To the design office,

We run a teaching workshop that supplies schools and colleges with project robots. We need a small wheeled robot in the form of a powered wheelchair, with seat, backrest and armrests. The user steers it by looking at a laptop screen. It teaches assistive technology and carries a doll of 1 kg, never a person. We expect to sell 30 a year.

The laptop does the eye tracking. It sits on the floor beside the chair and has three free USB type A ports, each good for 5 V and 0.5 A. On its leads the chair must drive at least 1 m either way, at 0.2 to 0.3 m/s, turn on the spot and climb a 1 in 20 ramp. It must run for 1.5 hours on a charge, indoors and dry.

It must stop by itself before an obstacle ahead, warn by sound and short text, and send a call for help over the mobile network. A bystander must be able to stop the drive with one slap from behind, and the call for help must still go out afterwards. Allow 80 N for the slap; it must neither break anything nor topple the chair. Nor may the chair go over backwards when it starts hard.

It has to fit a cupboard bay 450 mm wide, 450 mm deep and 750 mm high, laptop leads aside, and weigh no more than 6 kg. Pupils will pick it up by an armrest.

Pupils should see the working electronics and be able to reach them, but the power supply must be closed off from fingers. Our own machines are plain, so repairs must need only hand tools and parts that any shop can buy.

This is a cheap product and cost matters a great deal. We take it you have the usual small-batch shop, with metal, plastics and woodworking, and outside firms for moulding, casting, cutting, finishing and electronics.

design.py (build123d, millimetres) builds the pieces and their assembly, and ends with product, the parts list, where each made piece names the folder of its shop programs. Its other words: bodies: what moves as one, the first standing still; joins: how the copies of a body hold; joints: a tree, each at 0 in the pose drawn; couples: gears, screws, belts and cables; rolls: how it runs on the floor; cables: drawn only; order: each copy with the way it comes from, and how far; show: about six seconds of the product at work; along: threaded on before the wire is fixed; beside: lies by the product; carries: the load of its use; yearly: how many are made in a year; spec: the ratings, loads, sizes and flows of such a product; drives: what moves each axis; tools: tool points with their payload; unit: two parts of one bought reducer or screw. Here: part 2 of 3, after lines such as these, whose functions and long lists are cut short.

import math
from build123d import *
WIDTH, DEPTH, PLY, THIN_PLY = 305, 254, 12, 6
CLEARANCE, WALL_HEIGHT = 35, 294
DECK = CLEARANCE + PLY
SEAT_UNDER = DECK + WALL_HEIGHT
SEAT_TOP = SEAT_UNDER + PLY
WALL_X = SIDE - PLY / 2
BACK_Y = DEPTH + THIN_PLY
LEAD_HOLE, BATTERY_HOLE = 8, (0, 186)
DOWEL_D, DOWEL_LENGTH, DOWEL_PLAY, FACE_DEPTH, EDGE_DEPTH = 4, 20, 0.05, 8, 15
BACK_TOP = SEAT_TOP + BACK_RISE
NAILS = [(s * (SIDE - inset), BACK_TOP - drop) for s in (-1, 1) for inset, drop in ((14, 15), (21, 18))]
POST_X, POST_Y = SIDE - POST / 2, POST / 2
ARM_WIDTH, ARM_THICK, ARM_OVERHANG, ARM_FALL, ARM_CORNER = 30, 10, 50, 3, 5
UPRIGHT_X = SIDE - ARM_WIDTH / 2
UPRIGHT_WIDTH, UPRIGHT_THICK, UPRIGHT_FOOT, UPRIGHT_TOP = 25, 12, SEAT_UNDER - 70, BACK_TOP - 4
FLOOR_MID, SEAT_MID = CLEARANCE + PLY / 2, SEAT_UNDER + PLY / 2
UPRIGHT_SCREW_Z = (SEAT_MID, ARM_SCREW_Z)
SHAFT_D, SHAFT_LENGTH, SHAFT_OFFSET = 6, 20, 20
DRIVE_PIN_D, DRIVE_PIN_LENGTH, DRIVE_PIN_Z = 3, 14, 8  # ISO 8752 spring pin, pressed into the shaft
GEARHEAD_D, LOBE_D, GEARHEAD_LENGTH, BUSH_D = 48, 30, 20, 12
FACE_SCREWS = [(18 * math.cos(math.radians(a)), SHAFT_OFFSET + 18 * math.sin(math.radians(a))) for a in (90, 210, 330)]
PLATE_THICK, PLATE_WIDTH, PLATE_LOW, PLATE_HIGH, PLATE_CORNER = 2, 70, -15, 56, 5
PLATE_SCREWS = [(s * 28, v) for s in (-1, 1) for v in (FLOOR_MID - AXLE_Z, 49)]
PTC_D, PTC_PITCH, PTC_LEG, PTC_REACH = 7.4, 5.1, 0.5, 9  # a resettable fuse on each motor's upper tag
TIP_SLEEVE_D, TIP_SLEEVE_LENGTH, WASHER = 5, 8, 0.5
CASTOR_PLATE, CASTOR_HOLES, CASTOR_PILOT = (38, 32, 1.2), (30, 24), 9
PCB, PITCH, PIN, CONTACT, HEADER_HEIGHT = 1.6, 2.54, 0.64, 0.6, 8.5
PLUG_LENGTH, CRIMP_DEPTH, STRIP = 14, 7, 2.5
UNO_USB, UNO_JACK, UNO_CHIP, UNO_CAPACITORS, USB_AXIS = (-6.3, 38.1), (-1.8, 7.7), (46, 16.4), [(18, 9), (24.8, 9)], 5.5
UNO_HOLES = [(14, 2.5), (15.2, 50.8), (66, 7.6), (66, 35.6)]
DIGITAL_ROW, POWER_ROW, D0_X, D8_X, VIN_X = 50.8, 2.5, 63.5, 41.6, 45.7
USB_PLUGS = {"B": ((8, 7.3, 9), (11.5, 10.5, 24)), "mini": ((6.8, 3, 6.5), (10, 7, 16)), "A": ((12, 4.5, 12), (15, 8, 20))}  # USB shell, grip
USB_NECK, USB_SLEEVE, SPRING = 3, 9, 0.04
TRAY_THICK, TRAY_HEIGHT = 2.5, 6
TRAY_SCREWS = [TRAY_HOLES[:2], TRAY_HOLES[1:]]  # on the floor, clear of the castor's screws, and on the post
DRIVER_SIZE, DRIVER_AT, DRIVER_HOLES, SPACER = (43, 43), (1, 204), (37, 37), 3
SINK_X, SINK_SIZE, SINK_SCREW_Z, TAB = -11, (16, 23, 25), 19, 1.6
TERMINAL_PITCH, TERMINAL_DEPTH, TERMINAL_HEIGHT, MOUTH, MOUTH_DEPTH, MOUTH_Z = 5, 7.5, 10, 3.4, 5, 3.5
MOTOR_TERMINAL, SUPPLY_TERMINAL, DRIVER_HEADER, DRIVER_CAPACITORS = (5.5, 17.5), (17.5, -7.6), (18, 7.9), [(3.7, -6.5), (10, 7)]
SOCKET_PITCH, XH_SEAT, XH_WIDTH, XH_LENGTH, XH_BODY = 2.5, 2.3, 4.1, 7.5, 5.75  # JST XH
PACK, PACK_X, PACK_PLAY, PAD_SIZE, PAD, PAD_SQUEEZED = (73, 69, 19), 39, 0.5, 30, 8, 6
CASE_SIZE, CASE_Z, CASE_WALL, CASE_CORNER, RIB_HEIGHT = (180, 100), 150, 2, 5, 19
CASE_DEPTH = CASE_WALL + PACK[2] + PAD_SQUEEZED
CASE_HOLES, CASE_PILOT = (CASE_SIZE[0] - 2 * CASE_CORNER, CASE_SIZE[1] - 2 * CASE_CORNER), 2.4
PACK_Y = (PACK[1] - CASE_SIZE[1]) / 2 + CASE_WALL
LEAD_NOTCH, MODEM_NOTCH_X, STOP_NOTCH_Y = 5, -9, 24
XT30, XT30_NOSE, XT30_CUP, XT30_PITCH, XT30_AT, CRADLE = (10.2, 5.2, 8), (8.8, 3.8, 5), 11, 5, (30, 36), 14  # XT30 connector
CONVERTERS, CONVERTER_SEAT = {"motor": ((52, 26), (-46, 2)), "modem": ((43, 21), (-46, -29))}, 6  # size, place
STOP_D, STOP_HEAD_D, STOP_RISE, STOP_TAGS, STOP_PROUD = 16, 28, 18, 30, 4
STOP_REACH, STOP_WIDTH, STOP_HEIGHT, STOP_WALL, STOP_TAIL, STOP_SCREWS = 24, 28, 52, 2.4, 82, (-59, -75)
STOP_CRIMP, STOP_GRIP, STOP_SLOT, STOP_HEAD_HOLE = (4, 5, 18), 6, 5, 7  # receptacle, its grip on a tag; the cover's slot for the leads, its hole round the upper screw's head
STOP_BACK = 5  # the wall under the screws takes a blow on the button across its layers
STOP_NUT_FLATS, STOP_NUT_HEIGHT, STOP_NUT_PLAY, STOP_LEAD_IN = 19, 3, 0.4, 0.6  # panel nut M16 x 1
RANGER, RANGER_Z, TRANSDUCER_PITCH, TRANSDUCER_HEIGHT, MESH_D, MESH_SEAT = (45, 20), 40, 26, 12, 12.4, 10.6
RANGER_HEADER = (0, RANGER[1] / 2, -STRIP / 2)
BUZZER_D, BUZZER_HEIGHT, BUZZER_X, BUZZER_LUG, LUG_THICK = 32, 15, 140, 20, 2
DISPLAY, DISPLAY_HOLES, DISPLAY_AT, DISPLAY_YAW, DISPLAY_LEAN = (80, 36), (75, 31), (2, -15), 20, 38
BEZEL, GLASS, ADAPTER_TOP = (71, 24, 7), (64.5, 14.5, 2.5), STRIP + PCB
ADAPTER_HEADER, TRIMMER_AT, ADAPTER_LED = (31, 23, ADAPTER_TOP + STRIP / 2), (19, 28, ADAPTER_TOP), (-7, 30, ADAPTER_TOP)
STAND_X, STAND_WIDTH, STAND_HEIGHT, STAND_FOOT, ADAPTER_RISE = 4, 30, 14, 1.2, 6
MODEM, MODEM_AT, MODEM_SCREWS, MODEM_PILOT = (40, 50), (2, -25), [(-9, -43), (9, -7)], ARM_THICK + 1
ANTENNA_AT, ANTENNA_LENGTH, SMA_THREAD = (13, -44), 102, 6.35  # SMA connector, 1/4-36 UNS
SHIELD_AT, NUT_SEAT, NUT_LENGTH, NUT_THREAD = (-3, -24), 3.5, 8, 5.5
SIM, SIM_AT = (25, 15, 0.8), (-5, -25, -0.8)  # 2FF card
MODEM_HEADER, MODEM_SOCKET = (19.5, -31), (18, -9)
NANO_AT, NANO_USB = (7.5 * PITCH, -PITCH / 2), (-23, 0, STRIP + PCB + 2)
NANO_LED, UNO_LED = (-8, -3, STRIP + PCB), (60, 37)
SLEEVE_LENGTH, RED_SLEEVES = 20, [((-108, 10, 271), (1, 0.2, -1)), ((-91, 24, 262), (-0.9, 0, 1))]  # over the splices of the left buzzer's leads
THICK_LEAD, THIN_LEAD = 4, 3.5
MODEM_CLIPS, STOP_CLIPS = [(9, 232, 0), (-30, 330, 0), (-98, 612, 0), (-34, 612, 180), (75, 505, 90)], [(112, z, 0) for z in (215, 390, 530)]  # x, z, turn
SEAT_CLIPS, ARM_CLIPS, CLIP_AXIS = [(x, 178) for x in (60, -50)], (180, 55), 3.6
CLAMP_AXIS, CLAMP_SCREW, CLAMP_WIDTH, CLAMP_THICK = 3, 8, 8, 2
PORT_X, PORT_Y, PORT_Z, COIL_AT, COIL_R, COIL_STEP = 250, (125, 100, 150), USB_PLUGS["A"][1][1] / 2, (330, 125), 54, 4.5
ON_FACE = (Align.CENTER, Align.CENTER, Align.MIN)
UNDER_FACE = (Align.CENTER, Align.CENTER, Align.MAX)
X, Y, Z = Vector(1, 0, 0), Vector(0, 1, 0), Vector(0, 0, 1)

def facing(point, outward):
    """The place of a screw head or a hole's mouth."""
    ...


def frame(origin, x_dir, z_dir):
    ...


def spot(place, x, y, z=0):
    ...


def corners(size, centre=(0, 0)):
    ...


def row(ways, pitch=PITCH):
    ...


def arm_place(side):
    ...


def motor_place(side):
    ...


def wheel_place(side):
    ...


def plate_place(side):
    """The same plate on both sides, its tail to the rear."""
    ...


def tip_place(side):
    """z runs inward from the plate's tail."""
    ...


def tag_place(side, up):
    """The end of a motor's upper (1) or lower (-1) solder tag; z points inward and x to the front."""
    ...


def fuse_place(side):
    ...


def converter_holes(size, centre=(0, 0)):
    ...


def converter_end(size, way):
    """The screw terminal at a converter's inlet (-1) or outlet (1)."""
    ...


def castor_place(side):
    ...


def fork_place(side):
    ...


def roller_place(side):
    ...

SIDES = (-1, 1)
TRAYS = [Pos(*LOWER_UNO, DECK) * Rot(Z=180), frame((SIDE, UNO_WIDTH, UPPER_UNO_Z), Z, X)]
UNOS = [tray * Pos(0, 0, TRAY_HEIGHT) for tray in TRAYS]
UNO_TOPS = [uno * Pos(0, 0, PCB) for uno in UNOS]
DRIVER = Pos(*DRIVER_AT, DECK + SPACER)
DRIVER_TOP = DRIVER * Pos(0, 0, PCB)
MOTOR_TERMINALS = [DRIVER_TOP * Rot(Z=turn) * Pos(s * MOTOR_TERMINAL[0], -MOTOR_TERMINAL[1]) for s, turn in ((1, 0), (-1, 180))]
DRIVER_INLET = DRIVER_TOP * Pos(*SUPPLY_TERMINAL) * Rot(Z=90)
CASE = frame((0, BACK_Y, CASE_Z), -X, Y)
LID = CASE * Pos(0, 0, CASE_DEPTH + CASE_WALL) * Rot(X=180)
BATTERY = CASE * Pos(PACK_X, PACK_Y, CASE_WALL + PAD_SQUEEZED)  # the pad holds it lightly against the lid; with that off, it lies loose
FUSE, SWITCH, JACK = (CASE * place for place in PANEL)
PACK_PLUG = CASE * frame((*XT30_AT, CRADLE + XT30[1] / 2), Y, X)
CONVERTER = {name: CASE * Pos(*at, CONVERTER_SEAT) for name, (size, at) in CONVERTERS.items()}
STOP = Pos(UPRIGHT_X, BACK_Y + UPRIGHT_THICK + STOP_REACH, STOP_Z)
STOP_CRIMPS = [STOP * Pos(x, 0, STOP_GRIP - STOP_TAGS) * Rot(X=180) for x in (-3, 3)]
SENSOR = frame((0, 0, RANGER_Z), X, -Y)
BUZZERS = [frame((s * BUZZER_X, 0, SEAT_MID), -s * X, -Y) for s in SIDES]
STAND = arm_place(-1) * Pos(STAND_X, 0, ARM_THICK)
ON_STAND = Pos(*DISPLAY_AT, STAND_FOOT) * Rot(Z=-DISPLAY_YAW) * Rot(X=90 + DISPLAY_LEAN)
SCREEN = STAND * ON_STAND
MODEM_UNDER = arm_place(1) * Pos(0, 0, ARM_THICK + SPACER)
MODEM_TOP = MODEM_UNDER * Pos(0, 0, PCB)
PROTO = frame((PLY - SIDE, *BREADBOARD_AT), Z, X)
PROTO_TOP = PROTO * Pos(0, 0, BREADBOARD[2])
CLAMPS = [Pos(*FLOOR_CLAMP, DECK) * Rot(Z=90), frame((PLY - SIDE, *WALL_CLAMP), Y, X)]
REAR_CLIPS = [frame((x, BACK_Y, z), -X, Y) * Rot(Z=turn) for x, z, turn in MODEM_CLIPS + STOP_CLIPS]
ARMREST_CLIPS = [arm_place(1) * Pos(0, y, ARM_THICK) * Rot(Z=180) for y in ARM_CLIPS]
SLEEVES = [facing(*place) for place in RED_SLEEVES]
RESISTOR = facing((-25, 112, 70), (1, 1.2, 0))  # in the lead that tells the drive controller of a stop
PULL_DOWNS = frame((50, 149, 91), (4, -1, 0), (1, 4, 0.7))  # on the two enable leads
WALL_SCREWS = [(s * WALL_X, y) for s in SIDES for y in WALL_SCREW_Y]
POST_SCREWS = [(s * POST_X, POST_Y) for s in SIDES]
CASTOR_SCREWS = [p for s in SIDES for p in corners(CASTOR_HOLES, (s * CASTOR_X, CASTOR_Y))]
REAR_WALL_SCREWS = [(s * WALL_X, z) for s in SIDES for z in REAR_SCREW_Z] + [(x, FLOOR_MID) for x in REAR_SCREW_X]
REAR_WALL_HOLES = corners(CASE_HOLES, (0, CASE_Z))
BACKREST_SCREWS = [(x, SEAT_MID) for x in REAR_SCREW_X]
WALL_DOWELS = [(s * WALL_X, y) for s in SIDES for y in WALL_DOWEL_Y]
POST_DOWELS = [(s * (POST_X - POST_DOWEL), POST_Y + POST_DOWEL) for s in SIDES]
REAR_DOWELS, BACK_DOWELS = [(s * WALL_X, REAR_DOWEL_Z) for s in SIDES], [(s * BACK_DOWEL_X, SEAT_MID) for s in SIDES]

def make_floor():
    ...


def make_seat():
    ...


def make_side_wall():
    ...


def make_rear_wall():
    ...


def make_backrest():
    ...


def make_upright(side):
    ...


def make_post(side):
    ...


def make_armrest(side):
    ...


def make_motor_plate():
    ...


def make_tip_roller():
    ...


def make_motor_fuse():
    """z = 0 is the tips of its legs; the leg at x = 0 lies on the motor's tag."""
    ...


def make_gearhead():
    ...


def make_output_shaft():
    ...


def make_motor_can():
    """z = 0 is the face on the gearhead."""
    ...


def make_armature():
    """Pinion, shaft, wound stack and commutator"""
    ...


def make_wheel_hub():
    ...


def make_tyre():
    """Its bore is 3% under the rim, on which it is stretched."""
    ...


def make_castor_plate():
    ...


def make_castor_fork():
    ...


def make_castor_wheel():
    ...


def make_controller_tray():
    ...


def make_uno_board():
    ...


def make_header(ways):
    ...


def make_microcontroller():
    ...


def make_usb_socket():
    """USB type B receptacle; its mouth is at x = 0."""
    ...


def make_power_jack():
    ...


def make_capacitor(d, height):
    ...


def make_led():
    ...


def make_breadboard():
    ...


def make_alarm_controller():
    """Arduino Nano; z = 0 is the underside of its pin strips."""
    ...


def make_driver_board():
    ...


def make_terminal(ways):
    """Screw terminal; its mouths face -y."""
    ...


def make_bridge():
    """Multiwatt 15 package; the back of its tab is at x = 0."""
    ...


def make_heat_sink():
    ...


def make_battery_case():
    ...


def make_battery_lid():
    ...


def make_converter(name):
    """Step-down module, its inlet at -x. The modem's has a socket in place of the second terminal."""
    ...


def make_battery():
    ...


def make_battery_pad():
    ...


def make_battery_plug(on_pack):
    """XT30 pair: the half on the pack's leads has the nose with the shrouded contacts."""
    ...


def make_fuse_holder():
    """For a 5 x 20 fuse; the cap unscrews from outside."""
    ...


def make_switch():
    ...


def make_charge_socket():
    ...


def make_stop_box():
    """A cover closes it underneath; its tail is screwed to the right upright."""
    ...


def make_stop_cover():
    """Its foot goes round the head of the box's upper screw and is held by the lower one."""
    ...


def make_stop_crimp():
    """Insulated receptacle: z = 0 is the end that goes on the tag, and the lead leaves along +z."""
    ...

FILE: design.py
def make_stop_switch():
    with BuildPart() as switch:
        Cylinder(9.5, 3, align=ON_FACE)
        Cylinder(STOP_D / 2, 10, align=UNDER_FACE)
        Cylinder(7, STOP_TAGS - 7, align=UNDER_FACE)
        with GridLocations(6, 1, 2, 1):
            Box(0.5, 2.8, STOP_TAGS, align=UNDER_FACE)  # push-on tags
    return switch.part


def make_stop_head():
    """Mushroom head, released; it latches when struck and is turned to let go."""
    with BuildPart() as head:
        with BuildSketch(Plane.XZ) as section:
            Polygon((0, 3), (6, 3), (6, 9), (STOP_HEAD_D / 2, 9), (STOP_HEAD_D / 2, STOP_RISE), (0, STOP_RISE), align=None)
            fillet(section.vertices().sort_by_distance((STOP_HEAD_D / 2, STOP_RISE))[0], 4)
        revolve(axis=Axis.Z)
    return head.part


# Range sensor, buzzer and display

def make_ranger_board():
    """HC-SR04; its header stands behind the top edge."""
    with BuildPart() as board:
        Box(*RANGER, PCB, align=ON_FACE)
        with Locations(corners((41, 16.5))):
            Hole(1)
        with Locations((0, -7, PCB)):
            Box(10, 4, 3, align=ON_FACE)  # crystal
        with Locations([(x, RANGER[1] / 2 - 1.5, PCB) for x in row(4)]):
            Cone(0.9, 0.3, 1.2, align=ON_FACE)  # soldered ends of the header's pins
        with Locations(RANGER_HEADER):
            Box(4 * PITCH, 2.5, 2.5, align=(Align.CENTER, Align.MAX, Align.CENTER))
            with GridLocations(PITCH, 1, 4, 1):
                Box(PIN, 6, PIN, align=(Align.CENTER, Align.MIN, Align.CENTER))
    return board.part


def make_transducer():
    with BuildPart() as can:
        Cylinder(8, TRANSDUCER_HEIGHT, align=ON_FACE)
        fillet(can.edges().sort_by(Axis.Z)[-1], 0.6)
        with Locations((0, 0, TRANSDUCER_HEIGHT)):
            CounterBoreHole(MESH_D / 2 - 1, MESH_D / 2, TRANSDUCER_HEIGHT - MESH_SEAT, 8)
    return can.part


def make_transducer_mesh():
    with BuildPart() as mesh:
        Cylinder(MESH_D / 2, 0.4, align=ON_FACE)
    return mesh.part


def make_buzzer():
    with BuildPart() as buzzer:
        Cylinder(BUZZER_D / 2, BUZZER_HEIGHT, align=ON_FACE)
        fillet(buzzer.edges().sort_by(Axis.Z)[-1], 1.5)
        with BuildSketch():
            Polygon((10, -9), (BUZZER_LUG + 1.5, -3.7), (BUZZER_LUG + 1.5, 3.7), (10, 9), align=None)
            with Locations((BUZZER_LUG, 0)):
                Circle(4)
                Circle(1.6, mode=Mode.SUBTRACT)
        extrude(amount=LUG_THICK)
        with Locations((0, 0, BUZZER_HEIGHT)):
            Hole(2.5, 5)
    return buzzer.part


def make_display_board():
    """1602 module: y runs up from its lower edge, and its back is at z = 0."""
    with BuildPart() as board:
        Box(*DISPLAY, PCB, align=(Align.CENTER, Align.MIN, Align.MAX))
        with Locations(corners(DISPLAY_HOLES, (0, DISPLAY[1] / 2))):
            Hole(1.4)
        with Locations([(-DISPLAY[0] / 2, DISPLAY[1] / 2 + y) for y in row(2, 11)]):
            Hole(1.4)  # half holes for the backlight's leads
        with Locations((-26, 22), (27, 9.5)):
            Cylinder(4.5, 0.8, align=ON_FACE)  # potted driver chips
        with Locations([(x, DISPLAY[1] / 2 + y) for x, y in corners((68, 20))][:3]):
            Box(2.5, 0.6, 1.2, align=ON_FACE)  # twisted tabs of the bezel
    return board.part


def make_display_bezel():
    with BuildPart() as bezel:
        Box(*BEZEL, align=UNDER_FACE)
        with Locations((0, 0, -BEZEL[2])):
            Box(*GLASS, align=ON_FACE, mode=Mode.SUBTRACT)
    return bezel.part


def make_display_glass():
    with BuildPart() as glass:
        Box(*GLASS, align=ON_FACE)
    return glass.part


def make_serial_adapter():
    """On the display's back, in the display's coordinates."""
    with BuildPart() as adapter:
        with Locations((13, 33.5)):
            Box(16 * PITCH, 2.5, 2.5, align=ON_FACE)
            with GridLocations(PITCH, 1, 16, 1):
                Box(1, 1, ADAPTER_RISE - 0.5, align=ON_FACE)
        with Locations((12.5, 25.5, 2.5)):
            Box(42, 19, PCB, align=ON_FACE)
        with Locations((0, 24, 2.5)):
            Box(10, 8, ADAPTER_RISE - 2.5, align=ON_FACE)  # port chip
        with Locations(ADAPTER_HEADER):
            Box(2.5, 4 * PITCH, 2.5, align=(Align.MAX, Align.CENTER, Align.CENTER))
            with GridLocations(1, PITCH, 1, 4):
                Box(6, PIN, PIN, align=(Align.MIN, Align.CENTER, Align.CENTER))
    return adapter.part


def make_trimmer():
    with BuildPart() as trimmer:
        Box(7, 7, 4.8, align=ON_FACE)
        with Locations((0, 0, 4.8)):
            Box(3.5, 0.8, 2, mode=Mode.SUBTRACT)
    return trimmer.part


def make_display_stand():
    """A block with a slanting slot for the display's edge and a rest for its adapter."""
    front = -ARM_OVERHANG
    with BuildPart() as stand:
        with BuildSketch():
            with Locations((0, front)):
                RectangleRounded(STAND_WIDTH, 44, 2, align=(Align.CENTER, Align.MIN))
        extrude(amount=STAND_HEIGHT)
        fillet(stand.edges().group_by(Axis.Z)[-1], 1.5)
        with Locations((0, front + 4, STAND_HEIGHT)):
            Box(14, 20, 6, align=(Align.CENTER, Align.MIN, Align.MIN))
        with BuildSketch(Plane.XZ.offset(-front)):  # shallow panel in the front face
            with Locations((-1, STAND_HEIGHT / 2 + 1)):
                RectangleRounded(10, 7, 2)
        extrude(amount=-0.4, mode=Mode.SUBTRACT)
        with Locations(ON_STAND):
            Box(DISPLAY[0], 50, PCB + 0.4, align=(Align.CENTER, Align.MIN, Align.MAX), mode=Mode.SUBTRACT)
            with Locations((0, 14, ADAPTER_RISE)):
                Box(DISPLAY[0], 50, ADAPTER_RISE + 1, align=(Align.CENTER, Align.MIN, Align.MAX), mode=Mode.SUBTRACT)
            with Locations((0, 2, -1)):
                Box(DISPLAY[0], 50, 40, align=(Align.CENTER, Align.MIN, Align.MAX), mode=Mode.SUBTRACT)
        with Locations(Pos(*DISPLAY_AT, 4) * Rot(Z=-DISPLAY_YAW)):
            Box(DISPLAY[0], 40, 20, align=(Align.CENTER, Align.MIN, Align.MIN), mode=Mode.SUBTRACT)
    return stand.part


# Modem, in the right armrest's x and y

def make_modem_board():
    with BuildPart() as board:
        with Locations(MODEM_AT):
            Box(*MODEM, PCB, align=ON_FACE)
        with Locations(MODEM_SCREWS):
            Hole(1.6)
        with Locations((SIM_AT[0] + 3, SIM_AT[1])):
            Box(24, 17, 2.4, align=UNDER_FACE)  # card holder
        with Locations(SIM_AT):
            Box(SIM[0], SIM[1], SIM[2] - SPRING, align=UNDER_FACE, mode=Mode.SUBTRACT)
        with Locations((*MODEM_HEADER, PCB)):
            Box(2.5, 4 * PITCH, 1, align=ON_FACE)
            with GridLocations(1, PITCH, 1, 4):
                Box(PIN, PIN, 7, align=ON_FACE)
    return board.part


def make_modem_shield():
    with BuildPart() as shield:
        Box(24, 24, 3, align=ON_FACE)
        chamfer(shield.edges().group_by(Axis.Z)[-1], 0.4)
    return shield.part


def make_sim_card():
    with BuildPart() as card:
        Box(*SIM, align=UNDER_FACE)
        chamfer(card.edges().filter_by(Axis.Z).sort_by_distance((-13, -8, 0))[0], 3)
    return card.part


def make_antenna_socket():
    with BuildPart() as socket:
        Box(6.4, 6.4, 2, align=ON_FACE)
        Cylinder(SMA_THREAD / 2, NUT_SEAT + NUT_THREAD, align=ON_FACE)
    return socket.part


def make_antenna_nut():
    with BuildPart() as nut:
        with BuildSketch():
            RegularPolygon(4, 6, major_radius=False)
        extrude(amount=NUT_LENGTH)
        Hole(SMA_THREAD / 2, NUT_THREAD)
    return nut.part


def make_antenna():
    with BuildPart() as whip:
        with BuildSketch(Plane.XZ) as section:
            Polygon((0, 0), (4.2, 0), (4.6, 2), (4.6, 24), (3.6, 52), (3.6, ANTENNA_LENGTH), (0, ANTENNA_LENGTH), align=None)
            fillet(section.vertices().sort_by_distance((3.6, ANTENNA_LENGTH))[0], 2)
            with Locations((4.6, 13), (4.6, 16), (3.6, ANTENNA_LENGTH - 8)):
                Circle(0.3, mode=Mode.SUBTRACT)
        revolve(axis=Axis.Z)
    return whip.part


# Plugs: z = 0 is the face that seats, and the leads leave along +z

def make_jumper_plug(ways, pins):
    with BuildPart() as plug:
        Box(ways * PITCH - 0.2, 2.5, PLUG_LENGTH, align=ON_FACE)
        with GridLocations(PITCH, 1, ways, 1):
            if pins:
                Box(PIN, PIN, 6, align=UNDER_FACE)
            else:
                Box(CONTACT, CONTACT, PLUG_LENGTH, align=ON_FACE, mode=Mode.SUBTRACT)
            with Locations((0, 0, PLUG_LENGTH)):
                Box(1.7, 1.7, CRIMP_DEPTH, align=UNDER_FACE, mode=Mode.SUBTRACT)
    return plug.part


def make_usb_plug(kind):
    (width, height, reach), grip = USB_PLUGS[kind]
    with BuildPart() as plug:
        with Locations((0, 0, USB_NECK)):
            Box(*grip, align=ON_FACE)
        fillet(plug.edges().filter_by(Axis.Z), 2)
        with Locations((0, 0, -reach)):
            Box(width, height, reach + USB_NECK, align=ON_FACE)
        with Locations((0, 0, USB_NECK + grip[2])):
            Cone(3.4, 2.6, USB_SLEEVE, align=ON_FACE)
        with Locations([(0, 0, USB_NECK + grip[2] + z) for z in (2, 4.5, 7)]):
            Cylinder(3.45, 1.2)
    return plug.part


def make_board_socket(ways):
    """JST XH header; z = 0 is the board."""
    with BuildPart() as socket:
        Box(ways * SOCKET_PITCH + 2.4, XH_BODY, 7, align=ON_FACE)
        with Locations((0, 0, XH_SEAT)):
            Box(ways * SOCKET_PITCH + 0.7, XH_WIDTH - SPRING, XH_LENGTH, align=ON_FACE, mode=Mode.SUBTRACT)
            with Locations([(x, -2.5, 0) for x in row(2, (ways - 1) * SOCKET_PITCH)]):
                Box(1.2, 2, XH_LENGTH, align=ON_FACE, mode=Mode.SUBTRACT)  # keyways
    return socket.part


def make_board_plug(ways):
    with BuildPart() as plug:
        Box(ways * SOCKET_PITCH + 0.7, XH_WIDTH, XH_LENGTH, align=ON_FACE)
        with Locations([(x, -2.2, 0) for x in row(2, (ways - 1) * SOCKET_PITCH)]):
            Box(0.8, 1, XH_LENGTH, align=ON_FACE)  # keys
        with Locations([(x, 0, XH_LENGTH) for x in row(ways, SOCKET_PITCH)]):
            Box(1.9, 2.4, 3, align=UNDER_FACE, mode=Mode.SUBTRACT)
    return plug.part


def make_grommet():
    bore, groove, lip = 2.5, LEAD_HOLE / 2, LEAD_HOLE / 2 + 1.5
    return turned((bore, -1.5), (lip, -1.5), (lip, 0), (groove, 0), (groove, THIN_PLY), (lip, THIN_PLY), (lip, THIN_PLY + 1.5), (bore, THIN_PLY + 1.5))


def make_sleeve(bore):
    """Shrunk on its leads, which run along z."""
    r, half = bore / 2, SLEEVE_LENGTH / 2
    return turned((r, -half), (r + 0.4, -half), (r + 1.1, 5 - half), (r + 1.1, half - 5), (r + 0.4, half), (r, half))


def make_lead_clamp(d):
    """P-clip, as its screw draws it shut on a lead that runs along y."""
    with BuildPart() as clamp:
        Box(CLAMP_SCREW + 4, CLAMP_WIDTH, CLAMP_THICK, align=(Align.MIN, Align.CENTER, Align.MIN))
        with Locations(facing((0, 0, CLAMP_AXIS), Y)):
            Cylinder(CLAMP_AXIS - 0.1, CLAMP_WIDTH)
            Hole(d / 2)
        with Locations((CLAMP_SCREW, 0)):
            Hole(1.6)
    return clamp.part


def make_cable_clip():
    with BuildPart() as clip:
        Box(14, 12, 1.5, align=ON_FACE)
        Box(7, 8, 7, align=ON_FACE)
        with Locations(facing((0, 0, CLIP_AXIS), Y)):
            Hole(2.1)
    return clip.part


# Fasteners

def turned(*section):
    with BuildPart() as piece:
        with BuildSketch(Plane.XZ):
            Polygon(*section, align=None)
        revolve(axis=Axis.Z)
    return piece.part


def make_wood_screw(d, length):
    return turned((0, 0), (0, -length), (0.1, -length), (d / 2, 1.2 * d - length), (d / 2, -d / 2), (d, 0))


def make_tapping_screw(d, length):
    return turned((0, 0.83 * d), (0, -length), (0.1 * d, -length), (d / 2, 0.8 * d - length), (d / 2, 0), (0.95 * d, 0), (0.95 * d, 0.48 * d), (0.62 * d, 0.83 * d))


def make_pan_screw(length):
    return turned((0, 2.4), (0, -length), (1.15, -length), (1.5, 0.35 - length), (1.5, 0), (2.8, 0), (2.8, 1.1), (1.6, 2.4))


def make_countersunk_screw(length):
    return turned((0, 0), (0, -length), (1.15, -length), (1.5, 0.35 - length), (1.5, -1.86), (3.36, 0))


def make_button_screw(length):
    return turned((0, 1.65), (0, -length), (1.15, -length), (1.5, 0.35 - length), (1.5, 0), (2.85, 0), (2.85, 0.3), (2.6, 0.7), (1.15, 1.65))


def make_nail():
    return turned((0, 0.5), (0, -16), (0.7, -14), (0.7, 0), (2, 0), (2, 0.3), (1, 0.5))


def make_drive_pin():
    """As it sits in its hole, sprung against the wall."""
    r, length = (DRIVE_PIN_D + SPRING) / 2, DRIVE_PIN_LENGTH
    with BuildPart() as pin:
        with BuildSketch(Plane.XZ):
            Polygon((r - 0.6, 0), (r - 0.2, 0), (r, 0.6), (r, length - 0.6), (r - 0.2, length), (r - 0.6, length), align=None)
        revolve(axis=Axis.Z, revolution_arc=350)
    return pin.part


def make_dowel():
    r = (DOWEL_D - DOWEL_PLAY) / 2
    return turned((0, 0), (r - 0.6, 0), (r, 0.6), (r, DOWEL_LENGTH - 0.6), (r - 0.6, DOWEL_LENGTH), (0, DOWEL_LENGTH))


def make_ring(bore, outside, height):
    return turned((bore / 2, 0), (outside / 2, 0), (outside / 2, height), (bore / 2, height))


def make_nut(d, across, height):
    with BuildPart() as nut:
        with BuildSketch():
            RegularPolygon(across / 2, 6, major_radius=False)
            Circle(d / 2, mode=Mode.SUBTRACT)
        extrude(amount=height)
    return nut.part


def on_header(uno, first_x, y, ways):
    """A plug whose last pin is in the socket at first_x."""
    return UNO_TOPS[uno] * Pos(first_x - (ways - 1) * PITCH / 2, y, HEADER_HEIGHT)


def beside_nano(pin, y):
    """A plug in the breadboard, centred at that pin of the Nano as counted from its USB end."""
    return PROTO_TOP * Pos(NANO_AT[0] + (pin - 8) * PITCH, y * PITCH)


# Plugs in their places
DRIVE_PLUG = on_header(0, D8_X - 2 * PITCH, DIGITAL_ROW, 4)  # D10 to D13: IN2, ENB, IN3, IN4
ENABLE_PLUG = on_header(0, D8_X, DIGITAL_ROW, 2)  # D8, D9: IN1, ENA
ECHO_PLUG = on_header(0, D0_X - 4 * PITCH, DIGITAL_ROW, 4)  # D7, D6, D5: trigger, echo, motor rail live
POWER_PLUG = on_header(0, VIN_X - PITCH, POWER_ROW, 4)  # GND, GND, 5 V
SERIAL_PLUG = on_header(1, D0_X - 2 * PITCH, DIGITAL_ROW, 2)  # D2, D3
GROUND_PLUG = on_header(1, VIN_X - PITCH, POWER_ROW, 2)  # GND, GND
I2C_PLUG = beside_nano(8.5, -5.5)  # A4, A5: SDA, SCL
SCREEN_SUPPLY_PLUG = beside_nano(12.5, -5.5)  # second pin 5 V, fourth GND
BUZZER_PLUGS = [beside_nano(11.5, y) for y in (4.5, 5.5)]  # D2, GND
SIGNAL_PLUG = DRIVER_TOP * Pos(*DRIVER_HEADER, STRIP) * Rot(Z=90)
SUPPLY_PLUGS = [CONVERTER["modem"] * frame((CONVERTERS["modem"][0][0] / 2 - 5, 0, PCB + XH_BODY / 2), -Y, X), MODEM_TOP * Pos(*MODEM_SOCKET, XH_SEAT) * Rot(Z=90)]
SPLICE = Pos(-122, -8, 365) * Rot(Y=-17)
SENSOR_PLUG = SENSOR * Pos(*RANGER_HEADER) * Rot(X=-90)
SCREEN_PLUG = SCREEN * frame(ADAPTER_HEADER, Y, X)
MODEM_PLUG = MODEM_TOP * Pos(*MODEM_HEADER, 1) * Rot(Z=90)
USB_B_PLUGS = [top * frame((*UNO_USB, USB_AXIS), Y, -X) for top in UNO_TOPS]
MINI_PLUG = PROTO_TOP * Pos(*NANO_AT) * frame(NANO_USB, Y, -X)
LAPTOP_PLUGS = [frame((PORT_X, y, PORT_Z), Y, -X) for y in PORT_Y]

if __name__ == "__main__":
    wall, plate, hub, tyre, drive_pin = make_side_wall(), make_motor_plate(), make_wheel_hub(), make_tyre(), make_drive_pin()
    gearhead, shaft, can, armature = make_gearhead(), make_output_shaft(), make_motor_can(), make_armature()
    castor_plate, fork, roller = make_castor_plate(), make_castor_fork(), make_castor_wheel()
    tray, uno, chip, usb, barrel, capacitor = make_controller_tray(), make_uno_board(), make_microcontroller(), make_usb_socket(), make_power_jack(), make_capacitor(6.3, 5.5)
    header = {ways: make_header(ways) for ways in (6, 8, 10)}
    pins, socket_plug = {ways: make_jumper_plug(ways, True) for ways in (2, 4)}, make_jumper_plug(4, False)
    usb_plug = {kind: make_usb_plug(kind) for kind in USB_PLUGS}
    buzzer, transducer, mesh, clip, nail = make_buzzer(), make_transducer(), make_transducer_mesh(), make_cable_clip(), make_nail()
    frame_screw, panel_screw, post_screw, tray_screw = make_wood_screw(3, 35), make_wood_screw(3, 16), make_wood_screw(5, 50), make_wood_screw(3, 12)
    plate_screw, board_screw, stop_screw, uno_screw = make_tapping_screw(2.9, 9.5), make_tapping_screw(2.9, 13), make_tapping_screw(2.9, 16), make_tapping_screw(2.2, 6.5)
    m3, wheel_screw, bolt, nut, spacer = make_pan_screw(8), make_countersunk_screw(10), make_button_screw(16), make_nut(3, 5.5, 4), make_ring(3.2, 6, SPACER)
    washer, tip_sleeve, tip_roller = make_ring(3.2, 7, WASHER), make_ring(3.2, TIP_SLEEVE_D, TIP_SLEEVE_LENGTH), make_tip_roller()
    dowel, motor_fuse, terminal, driver_capacitor, sleeve = make_dowel(), make_motor_fuse(), make_terminal(2), make_capacitor(8, 10), make_sleeve(3)
    led, board_socket, board_plug, stop_crimp = make_led(), make_board_socket(2), make_board_plug(2), make_stop_crimp()
    back = frame((0, DEPTH, 0), X, -Y)
    on_gearhead = Pos(0, SHAFT_OFFSET, -GEARHEAD_LENGTH)
    turn_over = Rot(X=180)

    assembly = Compound(children=[
        Pos(0, 0, CLEARANCE) * make_floor(),  # Floor-1
        *[frame((s * WALL_X - PLY / 2, 0, DECK), Y, X) * wall for s in SIDES],  # Side wall
        Pos(0, 0, SEAT_UNDER) * make_seat(),  # Seat-1
        back * make_rear_wall(),  # Rear wall-1
        back * make_backrest(),  # Backrest-1
        Pos(-UPRIGHT_X, BACK_Y) * make_upright(-1),  # Left upright-1
        Pos(UPRIGHT_X, BACK_Y) * make_upright(1),  # Right upright-1
        Pos(-POST_X, POST_Y, SEAT_TOP) * make_post(-1),  # Left post-1
        Pos(POST_X, POST_Y, SEAT_TOP) * make_post(1),  # Right post-1
        arm_place(-1) * make_armrest(-1),  # Left armrest-1
        arm_place(1) * make_armrest(1),  # Right armrest-1
        *[facing((x, y, CLEARANCE), -Z) * frame_screw for x, y in WALL_SCREWS],  # Frame screw
        *[Pos(x, y, SEAT_TOP) * frame_screw for x, y in WALL_SCREWS],  # Frame screw
        *[arm_place(s) * Pos(0, 0, ARM_THICK) * frame_screw for s in SIDES],  # Frame screw
        *[facing((s * UPRIGHT_X, BACK_Y + UPRIGHT_THICK, z), Y) * frame_screw for z in UPRIGHT_SCREW_Z for s in SIDES],  # Frame screw
        *[facing((x, BACK_Y, z), Y) * panel_screw for x, z in REAR_WALL_SCREWS + BACKREST_SCREWS],  # Panel screw
        *[facing((x, y, SEAT_UNDER), -Z) * post_screw for x, y in POST_SCREWS],  # Post screw
        *[back * Pos(x, z) * nail for x, z in NAILS],  # Nail
        *[Pos(x, y, DECK - FACE_DEPTH) * dowel for x, y in WALL_DOWELS],  # Dowel
        *[Pos(x, y, SEAT_UNDER + FACE_DEPTH) * turn_over * dowel for x, y in WALL_DOWELS],  # Dowel
        *[Pos(x, y, SEAT_TOP - FACE_DEPTH) * dowel for x, y in POST_DOWELS],  # Dowel
        *[facing((x, BACK_Y, z), -Y) * dowel for x, z in REAR_DOWELS + BACK_DOWELS],  # Dowel

        *[plate_place(s) * plate for s in SIDES],  # Motor plate
        *[motor_place(s) * gearhead for s in SIDES],  # Gearhead
        *[motor_place(s) * shaft for s in SIDES],  # Output shaft
        *[motor_place(s) * on_gearhead * can for s in SIDES],  # Motor can
        *[motor_place(s) * on_gearhead * armature for s in SIDES],  # Armature
        *[fuse_place(s) * motor_fuse for s in SIDES],  # Motor fuse
        *[motor_place(s) * facing((0, -DRIVE_PIN_LENGTH / 2, DRIVE_PIN_Z), Y) * drive_pin for s in SIDES],  # Drive pin
        *[wheel_place(s) * hub for s in SIDES],  # Wheel hub
        *[wheel_place(s) * tyre for s in SIDES],  # Tyre
        *[wheel_place(s) * turn_over * wheel_screw for s in SIDES],  # Wheel screw with nylon patch
        *[motor_place(s) * Pos(u, v, PLATE_THICK) * m3 for s in SIDES for u, v in FACE_SCREWS],  # Pan screw with thread lock
        *[motor_place(s) * Pos(u, v, PLATE_THICK) * plate_screw for s in SIDES for u, v in PLATE_SCREWS],  # Short tapping screw
        *[tip_place(s) * tip_sleeve for s in SIDES],  # Roller sleeve
        *[tip_place(s) * Pos(0, 0, TIP_SLEEVE_LENGTH / 2) * tip_roller for s in SIDES],  # Anti-tip roller
        *[tip_place(s) * Pos(0, 0, TIP_SLEEVE_LENGTH) * washer for s in SIDES],  # Roller washer
        *[tip_place(s) * Pos(0, 0, TIP_SLEEVE_LENGTH + WASHER) * bolt for s in SIDES],  # Roller bolt
        *[tip_place(s) * Pos(0, 0, -PLATE_THICK) * turn_over * nut for s in SIDES],  # Roller nut
        *[castor_place(s) * castor_plate for s in SIDES],  # Castor plate
        *[fork_place(s) * fork for s in SIDES],  # Castor fork
        *[roller_place(s) * roller for s in SIDES],  # Castor wheel
        *[facing((x, y, CLEARANCE - CASTOR_PLATE[2]), -Z) * plate_screw for x, y in CASTOR_SCREWS],  # Short tapping screw

        *[place * tray for place in TRAYS],  # Controller tray
        *[place * Pos(u, v, TRAY_THICK) * tray_screw for place, holes in zip(TRAYS, TRAY_SCREWS) for u, v in holes],  # Tray screw
        *[place * uno for place in UNOS],  # Controller board
        *[top * Pos(u, v) * uno_screw for top in UNO_TOPS for u, v in UNO_HOLES],  # Controller screw
        *[top * Pos(D0_X - 2.5 * PITCH, POWER_ROW) * header[6] for top in UNO_TOPS],  # Analog header
        *[top * Pos(VIN_X - 3.5 * PITCH, POWER_ROW) * header[8] for top in UNO_TOPS],  # Power header
        *[top * Pos(D0_X - 3.5 * PITCH, DIGITAL_ROW) * header[8] for top in UNO_TOPS],  # Low digital header
        *[top * Pos(D8_X - 4.5 * PITCH, DIGITAL_ROW) * header[10] for top in UNO_TOPS],  # High digital header
        *[top * Pos(*UNO_CHIP) * chip for top in UNO_TOPS],  # Microcontroller
        *[top * Pos(*UNO_USB) * usb for top in UNO_TOPS],  # USB socket
        *[top * Pos(*UNO_JACK) * barrel for top in UNO_TOPS],  # Barrel socket
        *[top * Pos(*at) * capacitor for top in UNO_TOPS for at in UNO_CAPACITORS],  # Capacitor
        *[top * Pos(*UNO_LED) * led for top in UNO_TOPS],  # Controller LED
        PROTO * make_breadboard(),  # Breadboard-1
        PROTO_TOP * Pos(*NANO_AT) * make_alarm_controller(),  # Alarm controller-1
        PROTO_TOP * Pos(*NANO_AT) * Pos(*NANO_LED) * led,  # Alarm LED-1

        DRIVER * make_driver_board(),  # Driver board-1
        DRIVER_TOP * Pos(SINK_X, 0) * make_bridge(),  # Motor bridge-1
        DRIVER_TOP * Pos(SINK_X, 0) * make_heat_sink(),  # Heat sink-1
        *[place * terminal for place in MOTOR_TERMINALS],  # Motor terminal
        DRIVER_INLET * make_terminal(3),  # Supply terminal-1
        *[DRIVER_TOP * Pos(*at) * driver_capacitor for at in DRIVER_CAPACITORS],  # Driver capacitor
        *[DRIVER * Pos(u, v, -SPACER) * spacer for u, v in corners(DRIVER_HOLES)],  # Spacer

        *[DRIVER_TOP * Pos(u, v) * board_screw for u, v in corners(DRIVER_HOLES)],  # Long tapping screw

        CASE * make_battery_case(),  # Battery case-1
        *[back * Pos(x, z) * board_screw for x, z in REAR_WALL_HOLES],  # Case screw
        LID * make_battery_lid(),  # Battery lid-1
        *[CASE * Pos(u, v, CASE_DEPTH + CASE_WALL) * plate_screw for u, v in corners(CASE_HOLES)],  # Lid screw
        CASE * Pos(PACK_X, PACK_Y, CASE_WALL) * make_battery_pad(),  # Battery pad-1
        BATTERY * make_battery(),  # Battery-1
        PACK_PLUG * make_battery_plug(True),  # Battery plug-1
        PACK_PLUG * turn_over * make_battery_plug(False),  # Battery socket-1
        FUSE * make_fuse_holder(),  # Fuse holder-1
        FUSE * Pos(0, 0, -CASE_WALL) * turn_over * make_nut(12, 15, 3),  # Holder nut-1
        SWITCH * make_switch(),  # Main switch-1
        JACK * make_charge_socket(),  # Charge socket-1
        JACK * Pos(0, 0, -CASE_WALL) * turn_over * make_nut(8, 13, 4),  # Socket nut-1
        CONVERTER["motor"] * make_converter("motor"),  # Motor converter-1
        CONVERTER["modem"] * make_converter("modem"),  # Modem converter-1
        *[CONVERTER[name] * Pos(u, v, PCB) * uno_screw for name, (size, at) in CONVERTERS.items() for u, v in converter_holes(size)],  # Converter screw
        STOP * make_stop_box(),  # Stop box-1
        STOP * make_stop_cover(),  # Stop cover-1
        STOP * make_stop_switch(),  # Stop switch-1
        STOP * make_stop_head(),  # Stop button-1
        *[place * stop_crimp for place in STOP_CRIMPS],  # Stop crimp
        STOP * Pos(0, 0, -STOP_WALL) * turn_over * make_nut(STOP_D, STOP_NUT_FLATS, STOP_NUT_HEIGHT),  # Stop nut-1
        *[STOP * facing((0, STOP_BACK - STOP_REACH + cover, z), Y) * stop_screw for z, cover in zip(STOP_SCREWS, (0, STOP_WALL))],  # Stop box screw

        SENSOR * make_ranger_board(),  # Ultrasonic board-1
        *[SENSOR * Pos(x, 0, PCB) * transducer for x in row(2, TRANSDUCER_PITCH)],  # Transducer
        *[SENSOR * Pos(x, 0, PCB + MESH_SEAT) * mesh for x in row(2, TRANSDUCER_PITCH)],  # Transducer mesh
        *[place * buzzer for place in BUZZERS],  # Buzzer
        *[place * Pos(BUZZER_LUG, 0, LUG_THICK) * plate_screw for place in BUZZERS],  # Short tapping screw
        STAND * make_display_stand(),  # Display stand-1
        SCREEN * make_display_board(),  # Display board-1
        SCREEN * Pos(0, DISPLAY[1] / 2, -PCB) * make_display_bezel(),  # Display bezel-1
        SCREEN * Pos(0, DISPLAY[1] / 2, -PCB - BEZEL[2]) * make_display_glass(),  # Display glass-1
        SCREEN * make_serial_adapter(),  # Serial adapter-1
        SCREEN * Pos(*TRIMMER_AT) * make_trimmer(),  # Trimmer-1
        SCREEN * Pos(*ADAPTER_LED) * Rot(Z=90) * led,  # Adapter LED-1
        MODEM_UNDER * make_modem_board(),  # Modem board-1
        MODEM_TOP * Pos(*SHIELD_AT) * make_modem_shield(),  # Modem shield-1
        MODEM_UNDER * Pos(*SIM_AT) * make_sim_card(),  # SIM card-1
        MODEM_TOP * Pos(*ANTENNA_AT) * make_antenna_socket(),  # Antenna socket-1
        MODEM_TOP * Pos(*ANTENNA_AT, NUT_SEAT) * make_antenna_nut(),  # Antenna nut-1
        MODEM_TOP * Pos(*ANTENNA_AT, NUT_SEAT + NUT_LENGTH) * make_antenna(),  # Antenna-1
        *[MODEM_UNDER * Pos(u, v, -SPACER) * spacer for u, v in MODEM_SCREWS],  # Spacer
        *[MODEM_TOP * Pos(u, v) * board_screw for u, v in MODEM_SCREWS],  # Long tapping screw

        *[place * pins[4] for place in (DRIVE_PLUG, POWER_PLUG, SCREEN_SUPPLY_PLUG, SPLICE * turn_over, ECHO_PLUG)],  # Wide pin plug
        *[place * pins[2] for place in (ENABLE_PLUG, SERIAL_PLUG, GROUND_PLUG, *BUZZER_PLUGS, I2C_PLUG)],  # Narrow pin plug
        *[place * socket_plug for place in (SENSOR_PLUG, SCREEN_PLUG, MODEM_PLUG, SPLICE)],  # Wide socket plug
        SIGNAL_PLUG * make_jumper_plug(6, False),  # Control plug-1
        *[place * usb_plug["B"] for place in USB_B_PLUGS],  # USB B plug
        MINI_PLUG * usb_plug["mini"],  # USB mini plug-1
        *[place * usb_plug["A"] for place in LAPTOP_PLUGS[:2]],  # Blue laptop plug
        LAPTOP_PLUGS[2] * usb_plug["A"],  # Black laptop plug-1
        *[place * Pos(0, 0, -XH_SEAT) * board_socket for place in SUPPLY_PLUGS],  # Modem socket
        *[place * board_plug for place in SUPPLY_PLUGS],  # Modem plug
        *[place * sleeve for place in SLEEVES],  # Splice sleeve
        RESISTOR * make_sleeve(1.4),  # Sense resistor-1
        PULL_DOWNS * make_sleeve(4),  # Pull-down resistors-1
        *[frame((x, y, SEAT_UNDER), Y, -Z) * clip for x, y in SEAT_CLIPS],  # Cable clip
        *[place * clip for place in REAR_CLIPS + ARMREST_CLIPS],  # Cable clip
        facing((BATTERY_HOLE[0], DEPTH, BATTERY_HOLE[1]), Y) * make_grommet(),  # Grommet-1
        CLAMPS[0] * make_lead_clamp(THICK_LEAD),  # Lead clamp-1
        CLAMPS[1] * make_lead_clamp(THIN_LEAD),  # Small lead clamp-1
        *[place * Pos(CLAMP_SCREW, 0, CLAMP_THICK) * plate_screw for place in CLAMPS],  # Short tapping screw
    ])


# Wiring

def end(place, x=0, y=0, z=0):
    """Where a lead leaves a part, and the way it points."""
    return spot(place, x, y, z), Plane(place).z_dir


def tails(plug, ways):
    return [(*end(plug, x, 0, PLUG_LENGTH - CRIMP_DEPTH), spot(plug, x, 0, PLUG_LENGTH + 1)) for x in row(ways)]


def usb_tail(plug, kind):
    return end(plug, z=USB_NECK + USB_PLUGS[kind][1][2] + USB_SLEEVE)


def mouths(place, ways):
    """The wire mouths of a screw terminal, each with a point just outside it."""
    front = -TERMINAL_DEPTH / 2
    return [(spot(place, x, front + MOUTH_DEPTH, MOUTH_Z), -Plane(place).y_dir, spot(place, x, front - 1, MOUTH_Z)) for x in row(ways, TERMINAL_PITCH)]


def motor_poles(side):
    """The free leg of the motor's fuse, and the lower tag."""
    return [(spot(fuse_place(side), PTC_PITCH, 0, 1), -Y), end(tag_place(side, -1))]


def in_case(*points):
    return [spot(CASE, *point) for point in points]


def through_clips(places):
    return [spot(place, 0, v, CLIP_AXIS) for place in places for v in (-12, -5, 5, 12)]


def through_sleeve(place):
    return [spot(place, 0, 0, s * (SLEEVE_LENGTH / 2 + v)) for s, v in ((-1, 3), (-1, 0), (1, 0), (1, 3))]


def slack(lane, turns, port_y):
    """A laptop lead's way on the ground: to its lane of the coil, round it, and back to its plug."""
    r, (x, y), low = COIL_R - lane * COIL_STEP, COIL_AT, THICK_LEAD / 2
    coil = [(x + r * math.sin(math.radians(a)), y - r * math.cos(math.radians(a)), low + THICK_LEAD * a / 360) for a in range(0, round(360 * turns) + 1, 45)]
    bend_x, mid, half = PORT_X - 34, (y + r + port_y) / 2, (y + r - port_y) / 2
    bend = [(bend_x - min(half, 22 - lane * COIL_STEP) * math.sin(math.radians(a)), mid + half * math.cos(math.radians(a)), low + (PORT_Z - low) * a / 180) for a in (0, 45, 90, 135)]
    return [(PORT_X - 10, y - r, low), *coil, (PORT_X, y + r, low), *bend]


def lead(d, colour, start, finish, *way):
    """A lead that runs smoothly through the points of its way."""
    first, last = [start[0], *start[2:]], [*finish[2:], finish[0]]
    bends = [first[-1], *map(Vector, way), last[0]]
    steps = [(b - a).normalized() for a, b in zip(bends, bends[1:])]
    points = first + bends[1:-1] + last
    headings = [start[1]] * len(first) + [(a + b).normalized() for a, b in zip(steps, steps[1:])] + [-finish[1]] * len(last)
    return {"d": d, "finish": f"{colour} plastic", "through": [["frame", list(p), list(h)] for p, h in zip(points, headings)]}


def ribbon(colours, starts, finishes, across, *way, d=1.4):
    """Leads side by side."""
    shifts = [Vector(across).normalized() * u for u in row(len(colours), d + 0.1)]
    return [lead(d, colour, a, b, *(Vector(p) + shift for p in way)) for colour, a, b, shift in zip(colours, starts, finishes, shifts)]


RED, ORANGE, YELLOW, BLUE, TEAL, PURPLE = "#d8322c", "#f07a45", "#e8b84a", "#1d4f9e", "#2a8f96", "#7d5f96"
WHITE, GREY, BROWN, BLACK = "#e8e8e4", "#77777c", "#6b4228", "#17171a"
signal_pins = tails(SIGNAL_PLUG, 6)  # ENA, IN1, IN2, IN3, IN4, ENB
d13, d12, d11, d10, d9, d8 = tails(DRIVE_PLUG, 4) + tails(ENABLE_PLUG, 2)
driver_plus, driver_ground, driver_logic = mouths(DRIVER_INLET, 3)
motor_in, motor_out = (mouths(CONVERTER["motor"] * converter_end(CONVERTERS["motor"][0], way), 2)[::-way] for way in SIDES)  # plus, minus
modem_in = mouths(CONVERTER["modem"] * converter_end(CONVERTERS["modem"][0], -1), 2)
pack_leads = [(spot(BATTERY, u, PACK[1] / 2, PACK[2] / 2), Z) for u in (24, 29)]  # plus, minus
plug_cups, socket_cups = ([end(PACK_PLUG * Rot(X=turn), x, 0, XT30_CUP) for x in row(2, XT30_PITCH)] for turn in (0, 180))
fuse_in, fuse_out, fuse_through = (spot(FUSE, 0.25, 0, -21.5), -X), (spot(FUSE, -4.45, 0, -20), X), (spot(FUSE, -4.2, -1.5, -20), Y)
switch_in, switch_out, switch_through = ((spot(SWITCH, x, y, -17), -Z) for x, y in ((3.5, 0), (-3.5, -1.2), (-3.5, 1.2)))
jack_pin, jack_sleeve = (spot(JACK, 0, -1.5, -13), -Z), [(spot(JACK, s * 3.25, 0, -11.5), -s * X) for s in SIDES]
stop_tags = [(*end(place, z=STOP_CRIMP[2] - CRIMP_DEPTH), spot(place, 0, 0, STOP_CRIMP[2] + 1)) for place in STOP_CRIMPS]
notch_z = CASE_DEPTH - LEAD_NOTCH / 2
stop_run = [*through_clips(REAR_CLIPS[len(MODEM_CLIPS):]), (122, 280, 558), (136, 294, 578)]
buzzer_leads = [[(Vector(s * (BUZZER_X - 2) + u, -4, SEAT_MID - BUZZER_D / 2 + 0.2), -Z) for u in (-0.8, 0.8)] for s in SIDES]
nano_pins = [*tails(I2C_PLUG, 2)[::-1], *tails(SCREEN_SUPPLY_PLUG, 4)[1::2]]  # SCL, SDA, 5 V, GND
in_clamp = [[spot(place, 0, v, CLAMP_AXIS) for v in (-8, -5, 5, 8)] for place in CLAMPS]
hole_x, hole_z = BATTERY_HOLE

# Rails: the 14.8 V pack feeds, by its plug and the 4 A fuse, the charge socket (16.8 V, 1 A) and the main switch. Behind that lie, side by side:
#   the modem's converter, 5 V 3 A, by the blue two-core lead to the modem (2 A bursts), which so stays on when the chair is stopped;
#   the stop button, then the motors' converter, 14 V limited to 2 A, by the pair through the rear wall to the driver.
#   The L298 drops 2 V, which leaves the motors their 12 V. The limit keeps a start, a stall and a reversal within its 2 A.
#   The driver's own regulator gives its logic 5 V. All grounds are common. Wires that carry the motors' current are 0.5 mm2.
#   The laptop gives 5 V, 0.5 A to each of the three controllers by its USB lead. The leads let the chair drive 1.2 m either way.
# Motors (0.47 A rated, 1.2 A at peak torque, 5 ohm): bridge A to the left, bridge B to the right, each by a 0.5 mm2 pair. No brakes or encoders.
#   Either can take its peak; both together get 1 A each, 0.9 N m, about all that the tyres grip. The fuse on a blocked motor trips by 1 A.
# Lower controller: six control lines and ground to the driver; 5 V, trigger, echo and ground to the ultrasonic sensor. It ramps the motors.
#   ENA and ENB each go through 10 k to the driver's ground, which keeps both bridges off while the controller resets or is unplugged.
#   D5 reads the driver's 5 V through 10 k: when that falls it drops its command, so that letting go of the stop button starts nothing.
# Upper controller: two serial lines and two grounds to the modem's 5 V TTL pins.
# Alarm controller: I2C, 5 V and ground to the display; D2 and ground to both buzzers.
cables = [
    lead(THICK_LEAD, BLUE, usb_tail(USB_B_PLUGS[0], "B"), usb_tail(LAPTOP_PLUGS[0], "A"), (-5, 27, 57), (18, 47, 51), *in_clamp[0][::-1], (62, 46, 51), (79, 25, 53), (97, -8, 51),
         (111, -27, 35), (122, -48, 14), (139, -57, 4), (150, -38, 9), (153, -13, 34), (165, 20, 44), (182, 56, 34), (208, 72, 12), *slack(1, 2.5, PORT_Y[0])),
    lead(THICK_LEAD, BLUE, usb_tail(USB_B_PLUGS[1], "B"), usb_tail(LAPTOP_PLUGS[1], "A"), (169, 18, 265), (187, 25, 223), (208, 35, 184), (187, 32, 146), (161, 24, 103),
         (159, 30, 68), (174, 48, 38), (203, 65, 12), *slack(0, 2.5, PORT_Y[1])),
    lead(THIN_LEAD, BLACK, usb_tail(MINI_PLUG, "mini"), usb_tail(LAPTOP_PLUGS[2], "A"), (-131, 23, 250), *in_clamp[1][::-1], (-120, -4, 196), (-90, -14, 142), (-35, -20, 86),
         (-40, -35, 43), (-47, -65, 17), (-54, -100, 3), (-70, -108, 2), (-76, -85, 2), (-46, -24, 2), (20, -32, 2), (46, -14, 12), (57, -8, 42), (72, -7, 57), (90, -12, 38),
         (116, -34, 3), (142, -24, 6), (163, 15, 16), (180, 62, 14), (205, 78, 6), *slack(2, 1.5, PORT_Y[2])),
    *ribbon((ORANGE, RED, YELLOW, ORANGE), (d13, d12, d10, d8), [signal_pins[k] for k in (4, 3, 2, 1)], (-1, 0.5, 0), (-94, 18, 88), (-70, 50, 88), (-15, 105, 78), (42, 135, 94),
            (50, 170, 102), (28, 207, 94)),
    *ribbon((ORANGE, RED), (d11, d9), [signal_pins[k] for k in (5, 0)], (-1, 0.5, 0), (-103, 22, 90), (-76, 55, 84), (-12, 108, 74), (38, 124, 85), *through_sleeve(PULL_DOWNS),
            (52, 174, 94), (29, 200, 88)),
    lead(1.4, BLACK, end(PULL_DOWNS, 0, 1.3, SLEEVE_LENGTH / 2), driver_ground, (55, 173, 87), (50, 188, 72), (34, 196, 58)),
    lead(1.4, BLACK, tails(POWER_PLUG, 4)[3], driver_ground, (-100, 68, 85), (-50, 110, 62), (10, 152, 52), (38, 178, 52), (36, 194, 55)),
    lead(1.4, YELLOW, tails(ECHO_PLUG, 4)[2], driver_logic, (-104, 20, 84), (-72, 58, 80), *through_sleeve(RESISTOR), (14, 148, 58), (44, 178, 56), (40, 199, 56)),
    *ribbon((WHITE, GREY), tails(ECHO_PLUG, 4)[:2], tails(SENSOR_PLUG, 4)[2:0:-1], (0, -1, 0), (-95, 8, 88), (-28, 6, 97), (-6, 2, 88)),
    *ribbon((WHITE, BLACK), tails(POWER_PLUG, 4)[1:3], tails(SENSOR_PLUG, 4)[::-3], (0, 1, 0), (-92, 40, 84), (-28, 11, 94), (-6, 5, 85)),
    *ribbon((RED, BROWN), motor_poles(-1), mouths(MOTOR_TERMINALS[0], 2), (0, 0, -1), (-62, 200, 72), (-40, 180, 66), (-12, 166, 57), (4, 171, 55), d=1.6),
    *ribbon((BROWN, BLACK), motor_poles(1), mouths(MOTOR_TERMINALS[1], 2), (0, 0, -1), (66, 200, 68), (72, 182, 55), (97, 160, 50), (102, 114, 49.5), (117, 88, 49.5), (131, 110, 49.5),
            (127, 165, 49.5), (118, 215, 49.5), (98, 243, 49.5), (45, 246, 52), (12, 240, 55), d=1.6),
    lead(1.6, RED, pack_leads[0], plug_cups[0], *in_case((60, 30, 17))),
    lead(1.6, BLACK, pack_leads[1], plug_cups[1], *in_case((64, 34, 17))),
    lead(1.6, RED, socket_cups[0], fuse_in, *in_case((8, 30, 17), (-12, 26, 18), (-30, 27, 14))),
    lead(1.6, RED, fuse_out, switch_in, *in_case((-55, 27, 14), (-61, 27, 14))),
    lead(1.6, RED, fuse_through, jack_pin, *in_case((-44, 28, 20), (-34, 28, 21), (-26, 31, 17))),
    lead(1.6, BLACK, socket_cups[1], jack_sleeve[1], *in_case((6, 40, 17), (-9, 39, 16))),
    lead(1.6, BLACK, jack_sleeve[0], motor_in[1], *in_case((-33, 35, 10), (-37, 23, 10), (-56, 19, 18), (-74, 15, 21), (-83, 6, 17), (-80, 0, 12))),
    lead(1.6, BLACK, motor_in[1], modem_in[1], *in_case((-80, -5, 11), (-82, -20, 14), (-78, -30, 12))),
    lead(1.6, RED, switch_through, modem_in[0], *in_case((-75, 24, 9), (-84, 12, 6), (-85, -10, 7), (-78, -24, 10))),
    lead(1.6, RED, switch_out, stop_tags[0], *in_case((-74, 27, 19), *[(u, STOP_NOTCH_Y + 0.9, notch_z) for u in (-85, -93)], (-106, 32, 14)), *[Vector(p) - X * 0.9 for p in stop_run]),
    lead(1.6, ORANGE, motor_in[0], stop_tags[1], *in_case((-79, 9, 12), (-79, 18, 18), *[(u, STOP_NOTCH_Y - 0.9, notch_z) for u in (-85, -93)], (-108, 30, 14)), *[Vector(p) + X * 0.9 for p in stop_run]),
    lead(1.6, ORANGE, driver_plus, motor_out[0], (31, 191, 59), (31, 203, 70), (17, 222, 80), (-3, 232, 102), (-10, 237, 140), (-1, 241, 178),
         *[(hole_x + 0.9, y, hole_z) for y in (DEPTH - 3, BACK_Y + 3)], *in_case((-3, 30, 10), (-7, 14, 11), (-12, 6, 11))),
    lead(1.6, BROWN, driver_ground, motor_out[1], (30, 198, 59), (29, 208, 69), (18, 223, 82), (2, 232, 104), (-4, 237, 140), (-4, 241, 177),
         *[(hole_x - 0.9, y, hole_z) for y in (DEPTH - 3, BACK_Y + 3)], *in_case((0, 29, 10), (-3, 12, 11), (-10, 1, 11))),
    lead(THIN_LEAD, BLUE, end(SUPPLY_PLUGS[0], z=XH_LENGTH), end(SUPPLY_PLUGS[1], z=XH_LENGTH), *in_case((-11, -24, 12), (-7, -8, 18), (-8, 15, 22), *[(MODEM_NOTCH_X, v, notch_z) for v in (42, 53)]),
         *through_clips(REAR_CLIPS[:3]), (-92, BACK_Y + CLIP_AXIS, BACK_TOP - 6), (-66, BACK_Y + CLIP_AXIS, BACK_TOP + 6), (-40, BACK_Y + CLIP_AXIS, BACK_TOP - 6),
         *through_clips(REAR_CLIPS[3:4]), (0, 264, 530), *through_clips(REAR_CLIPS[4:5]), (108, 272, 504), (130, 278, 501), (151, 276, 500), (158, 262, 500), (152, 238, 500),
         *through_clips(ARMREST_CLIPS), (146, 34, 515), (155, 24, 528), (160, 12, 534)),
    *ribbon((ORANGE, ORANGE), tails(MODEM_PLUG, 4)[:2], tails(SERIAL_PLUG, 2), (1, 0, 0.6), (175, -20, 533), (208, -10, 506), (214, -3, 478), (205, 3, 432)),
    lead(1.4, WHITE, tails(MODEM_PLUG, 4)[2], tails(GROUND_PLUG, 2)[0], (158, -7, 534), (156, 14, 518), (168, 30, 503), (192, 25, 492), (208, 25, 465), (200, 45, 412)),
    lead(1.4, BLUE, tails(MODEM_PLUG, 4)[3], tails(GROUND_PLUG, 2)[1], (156, -3, 533), (155, 20, 517), (164, 35, 496), (187, 35, 466), (203, 42, 422)),
    *ribbon((BLUE, GREY, PURPLE, BLACK), tails(SCREEN_PLUG, 4), tails(SPLICE, 4), (0, 1, 0), (-86, -44, 512), (-99, -22, 490), (-123, -9, 476), (-129, -5, 440)),
    *ribbon((TEAL, BLUE, TEAL, YELLOW), tails(SPLICE * Rot(X=180), 4), nano_pins, (0, 1, 0), (-115, -7, 325), (-122, 0, 272), (-109, 12, 240), (-96, 32, 256), (-104, 42, 288), (-106, 46, 310)),
    *ribbon((RED, BLACK), buzzer_leads[0], tails(BUZZER_PLUGS[0], 2), (0, 1, 0), (-131, -5, 310), *through_sleeve(SLEEVES[0]), (-86, 14, 244), (-74, 16, 228), (-68, 22, 240),
            *through_sleeve(SLEEVES[1]), (-105, 26, 290), (-107, 24, 318)),
    *ribbon((RED, WHITE), buzzer_leads[1], tails(BUZZER_PLUGS[1], 2), (0, 1, 0), (136, 0, 310), (136, 16, 270), (135, 50, 272), (132, 120, 316), (105, 170, 333),
            *[(x + u, y, SEAT_UNDER - CLIP_AXIS) for x, y in SEAT_CLIPS for u in (10, -10)],
            (-105, 160, 326), (-122, 95, 290), (-100, 40, 256), (-76, 27, 244), (-50, 27, 272), (-74, 24, 294), (-96, 22, 285), (-107, 20, 298), (-107, 19, 319)),
]


def copies(name, first, last=None):
    return [f"{name}-{k}" for k in range(first, (last or first) + 1)]


def put(names, way, travel):
    return {"put": names, "from": list(way), "travel": travel}


def made(folder, material, finish):
    return {"folder": folder, "material": material, "finish": finish}


def bought(name, material, finish, grams, **more):
    return {"bought": name, "material": material, "finish": finish, "grams": grams, **more}


def tapped(points, depth, d=3, pitch=0.5, way=-Z, male=False):
    return [{"male": male, "d": d, "pitch": pitch, "from": list(Vector(p)), "to": list(Vector(p) + way * depth)} for p in points]


def normal(place):
    return Plane(place).z_dir


GEAR_MOTOR = "brushed DC gear motor 12 V 0.47 A with suppression capacitors, spur gearbox 100:1, 51 rpm, 0.38 N m, output in ball bearings"
CASTOR = "swivel castor 25 mm, ball race, plate 38 x 32, 10 kg"
UNO = "Arduino Uno R3 module 5 V"
LCD = "1602 LCD module 5 V with I2C adapter"
GSM = "SIM900A GSM modem module 5 V 2 A"
WHIP = "GSM whip antenna with SMA plug"
RANGE_SENSOR = "HC-SR04 ultrasonic sensor module 5 V"
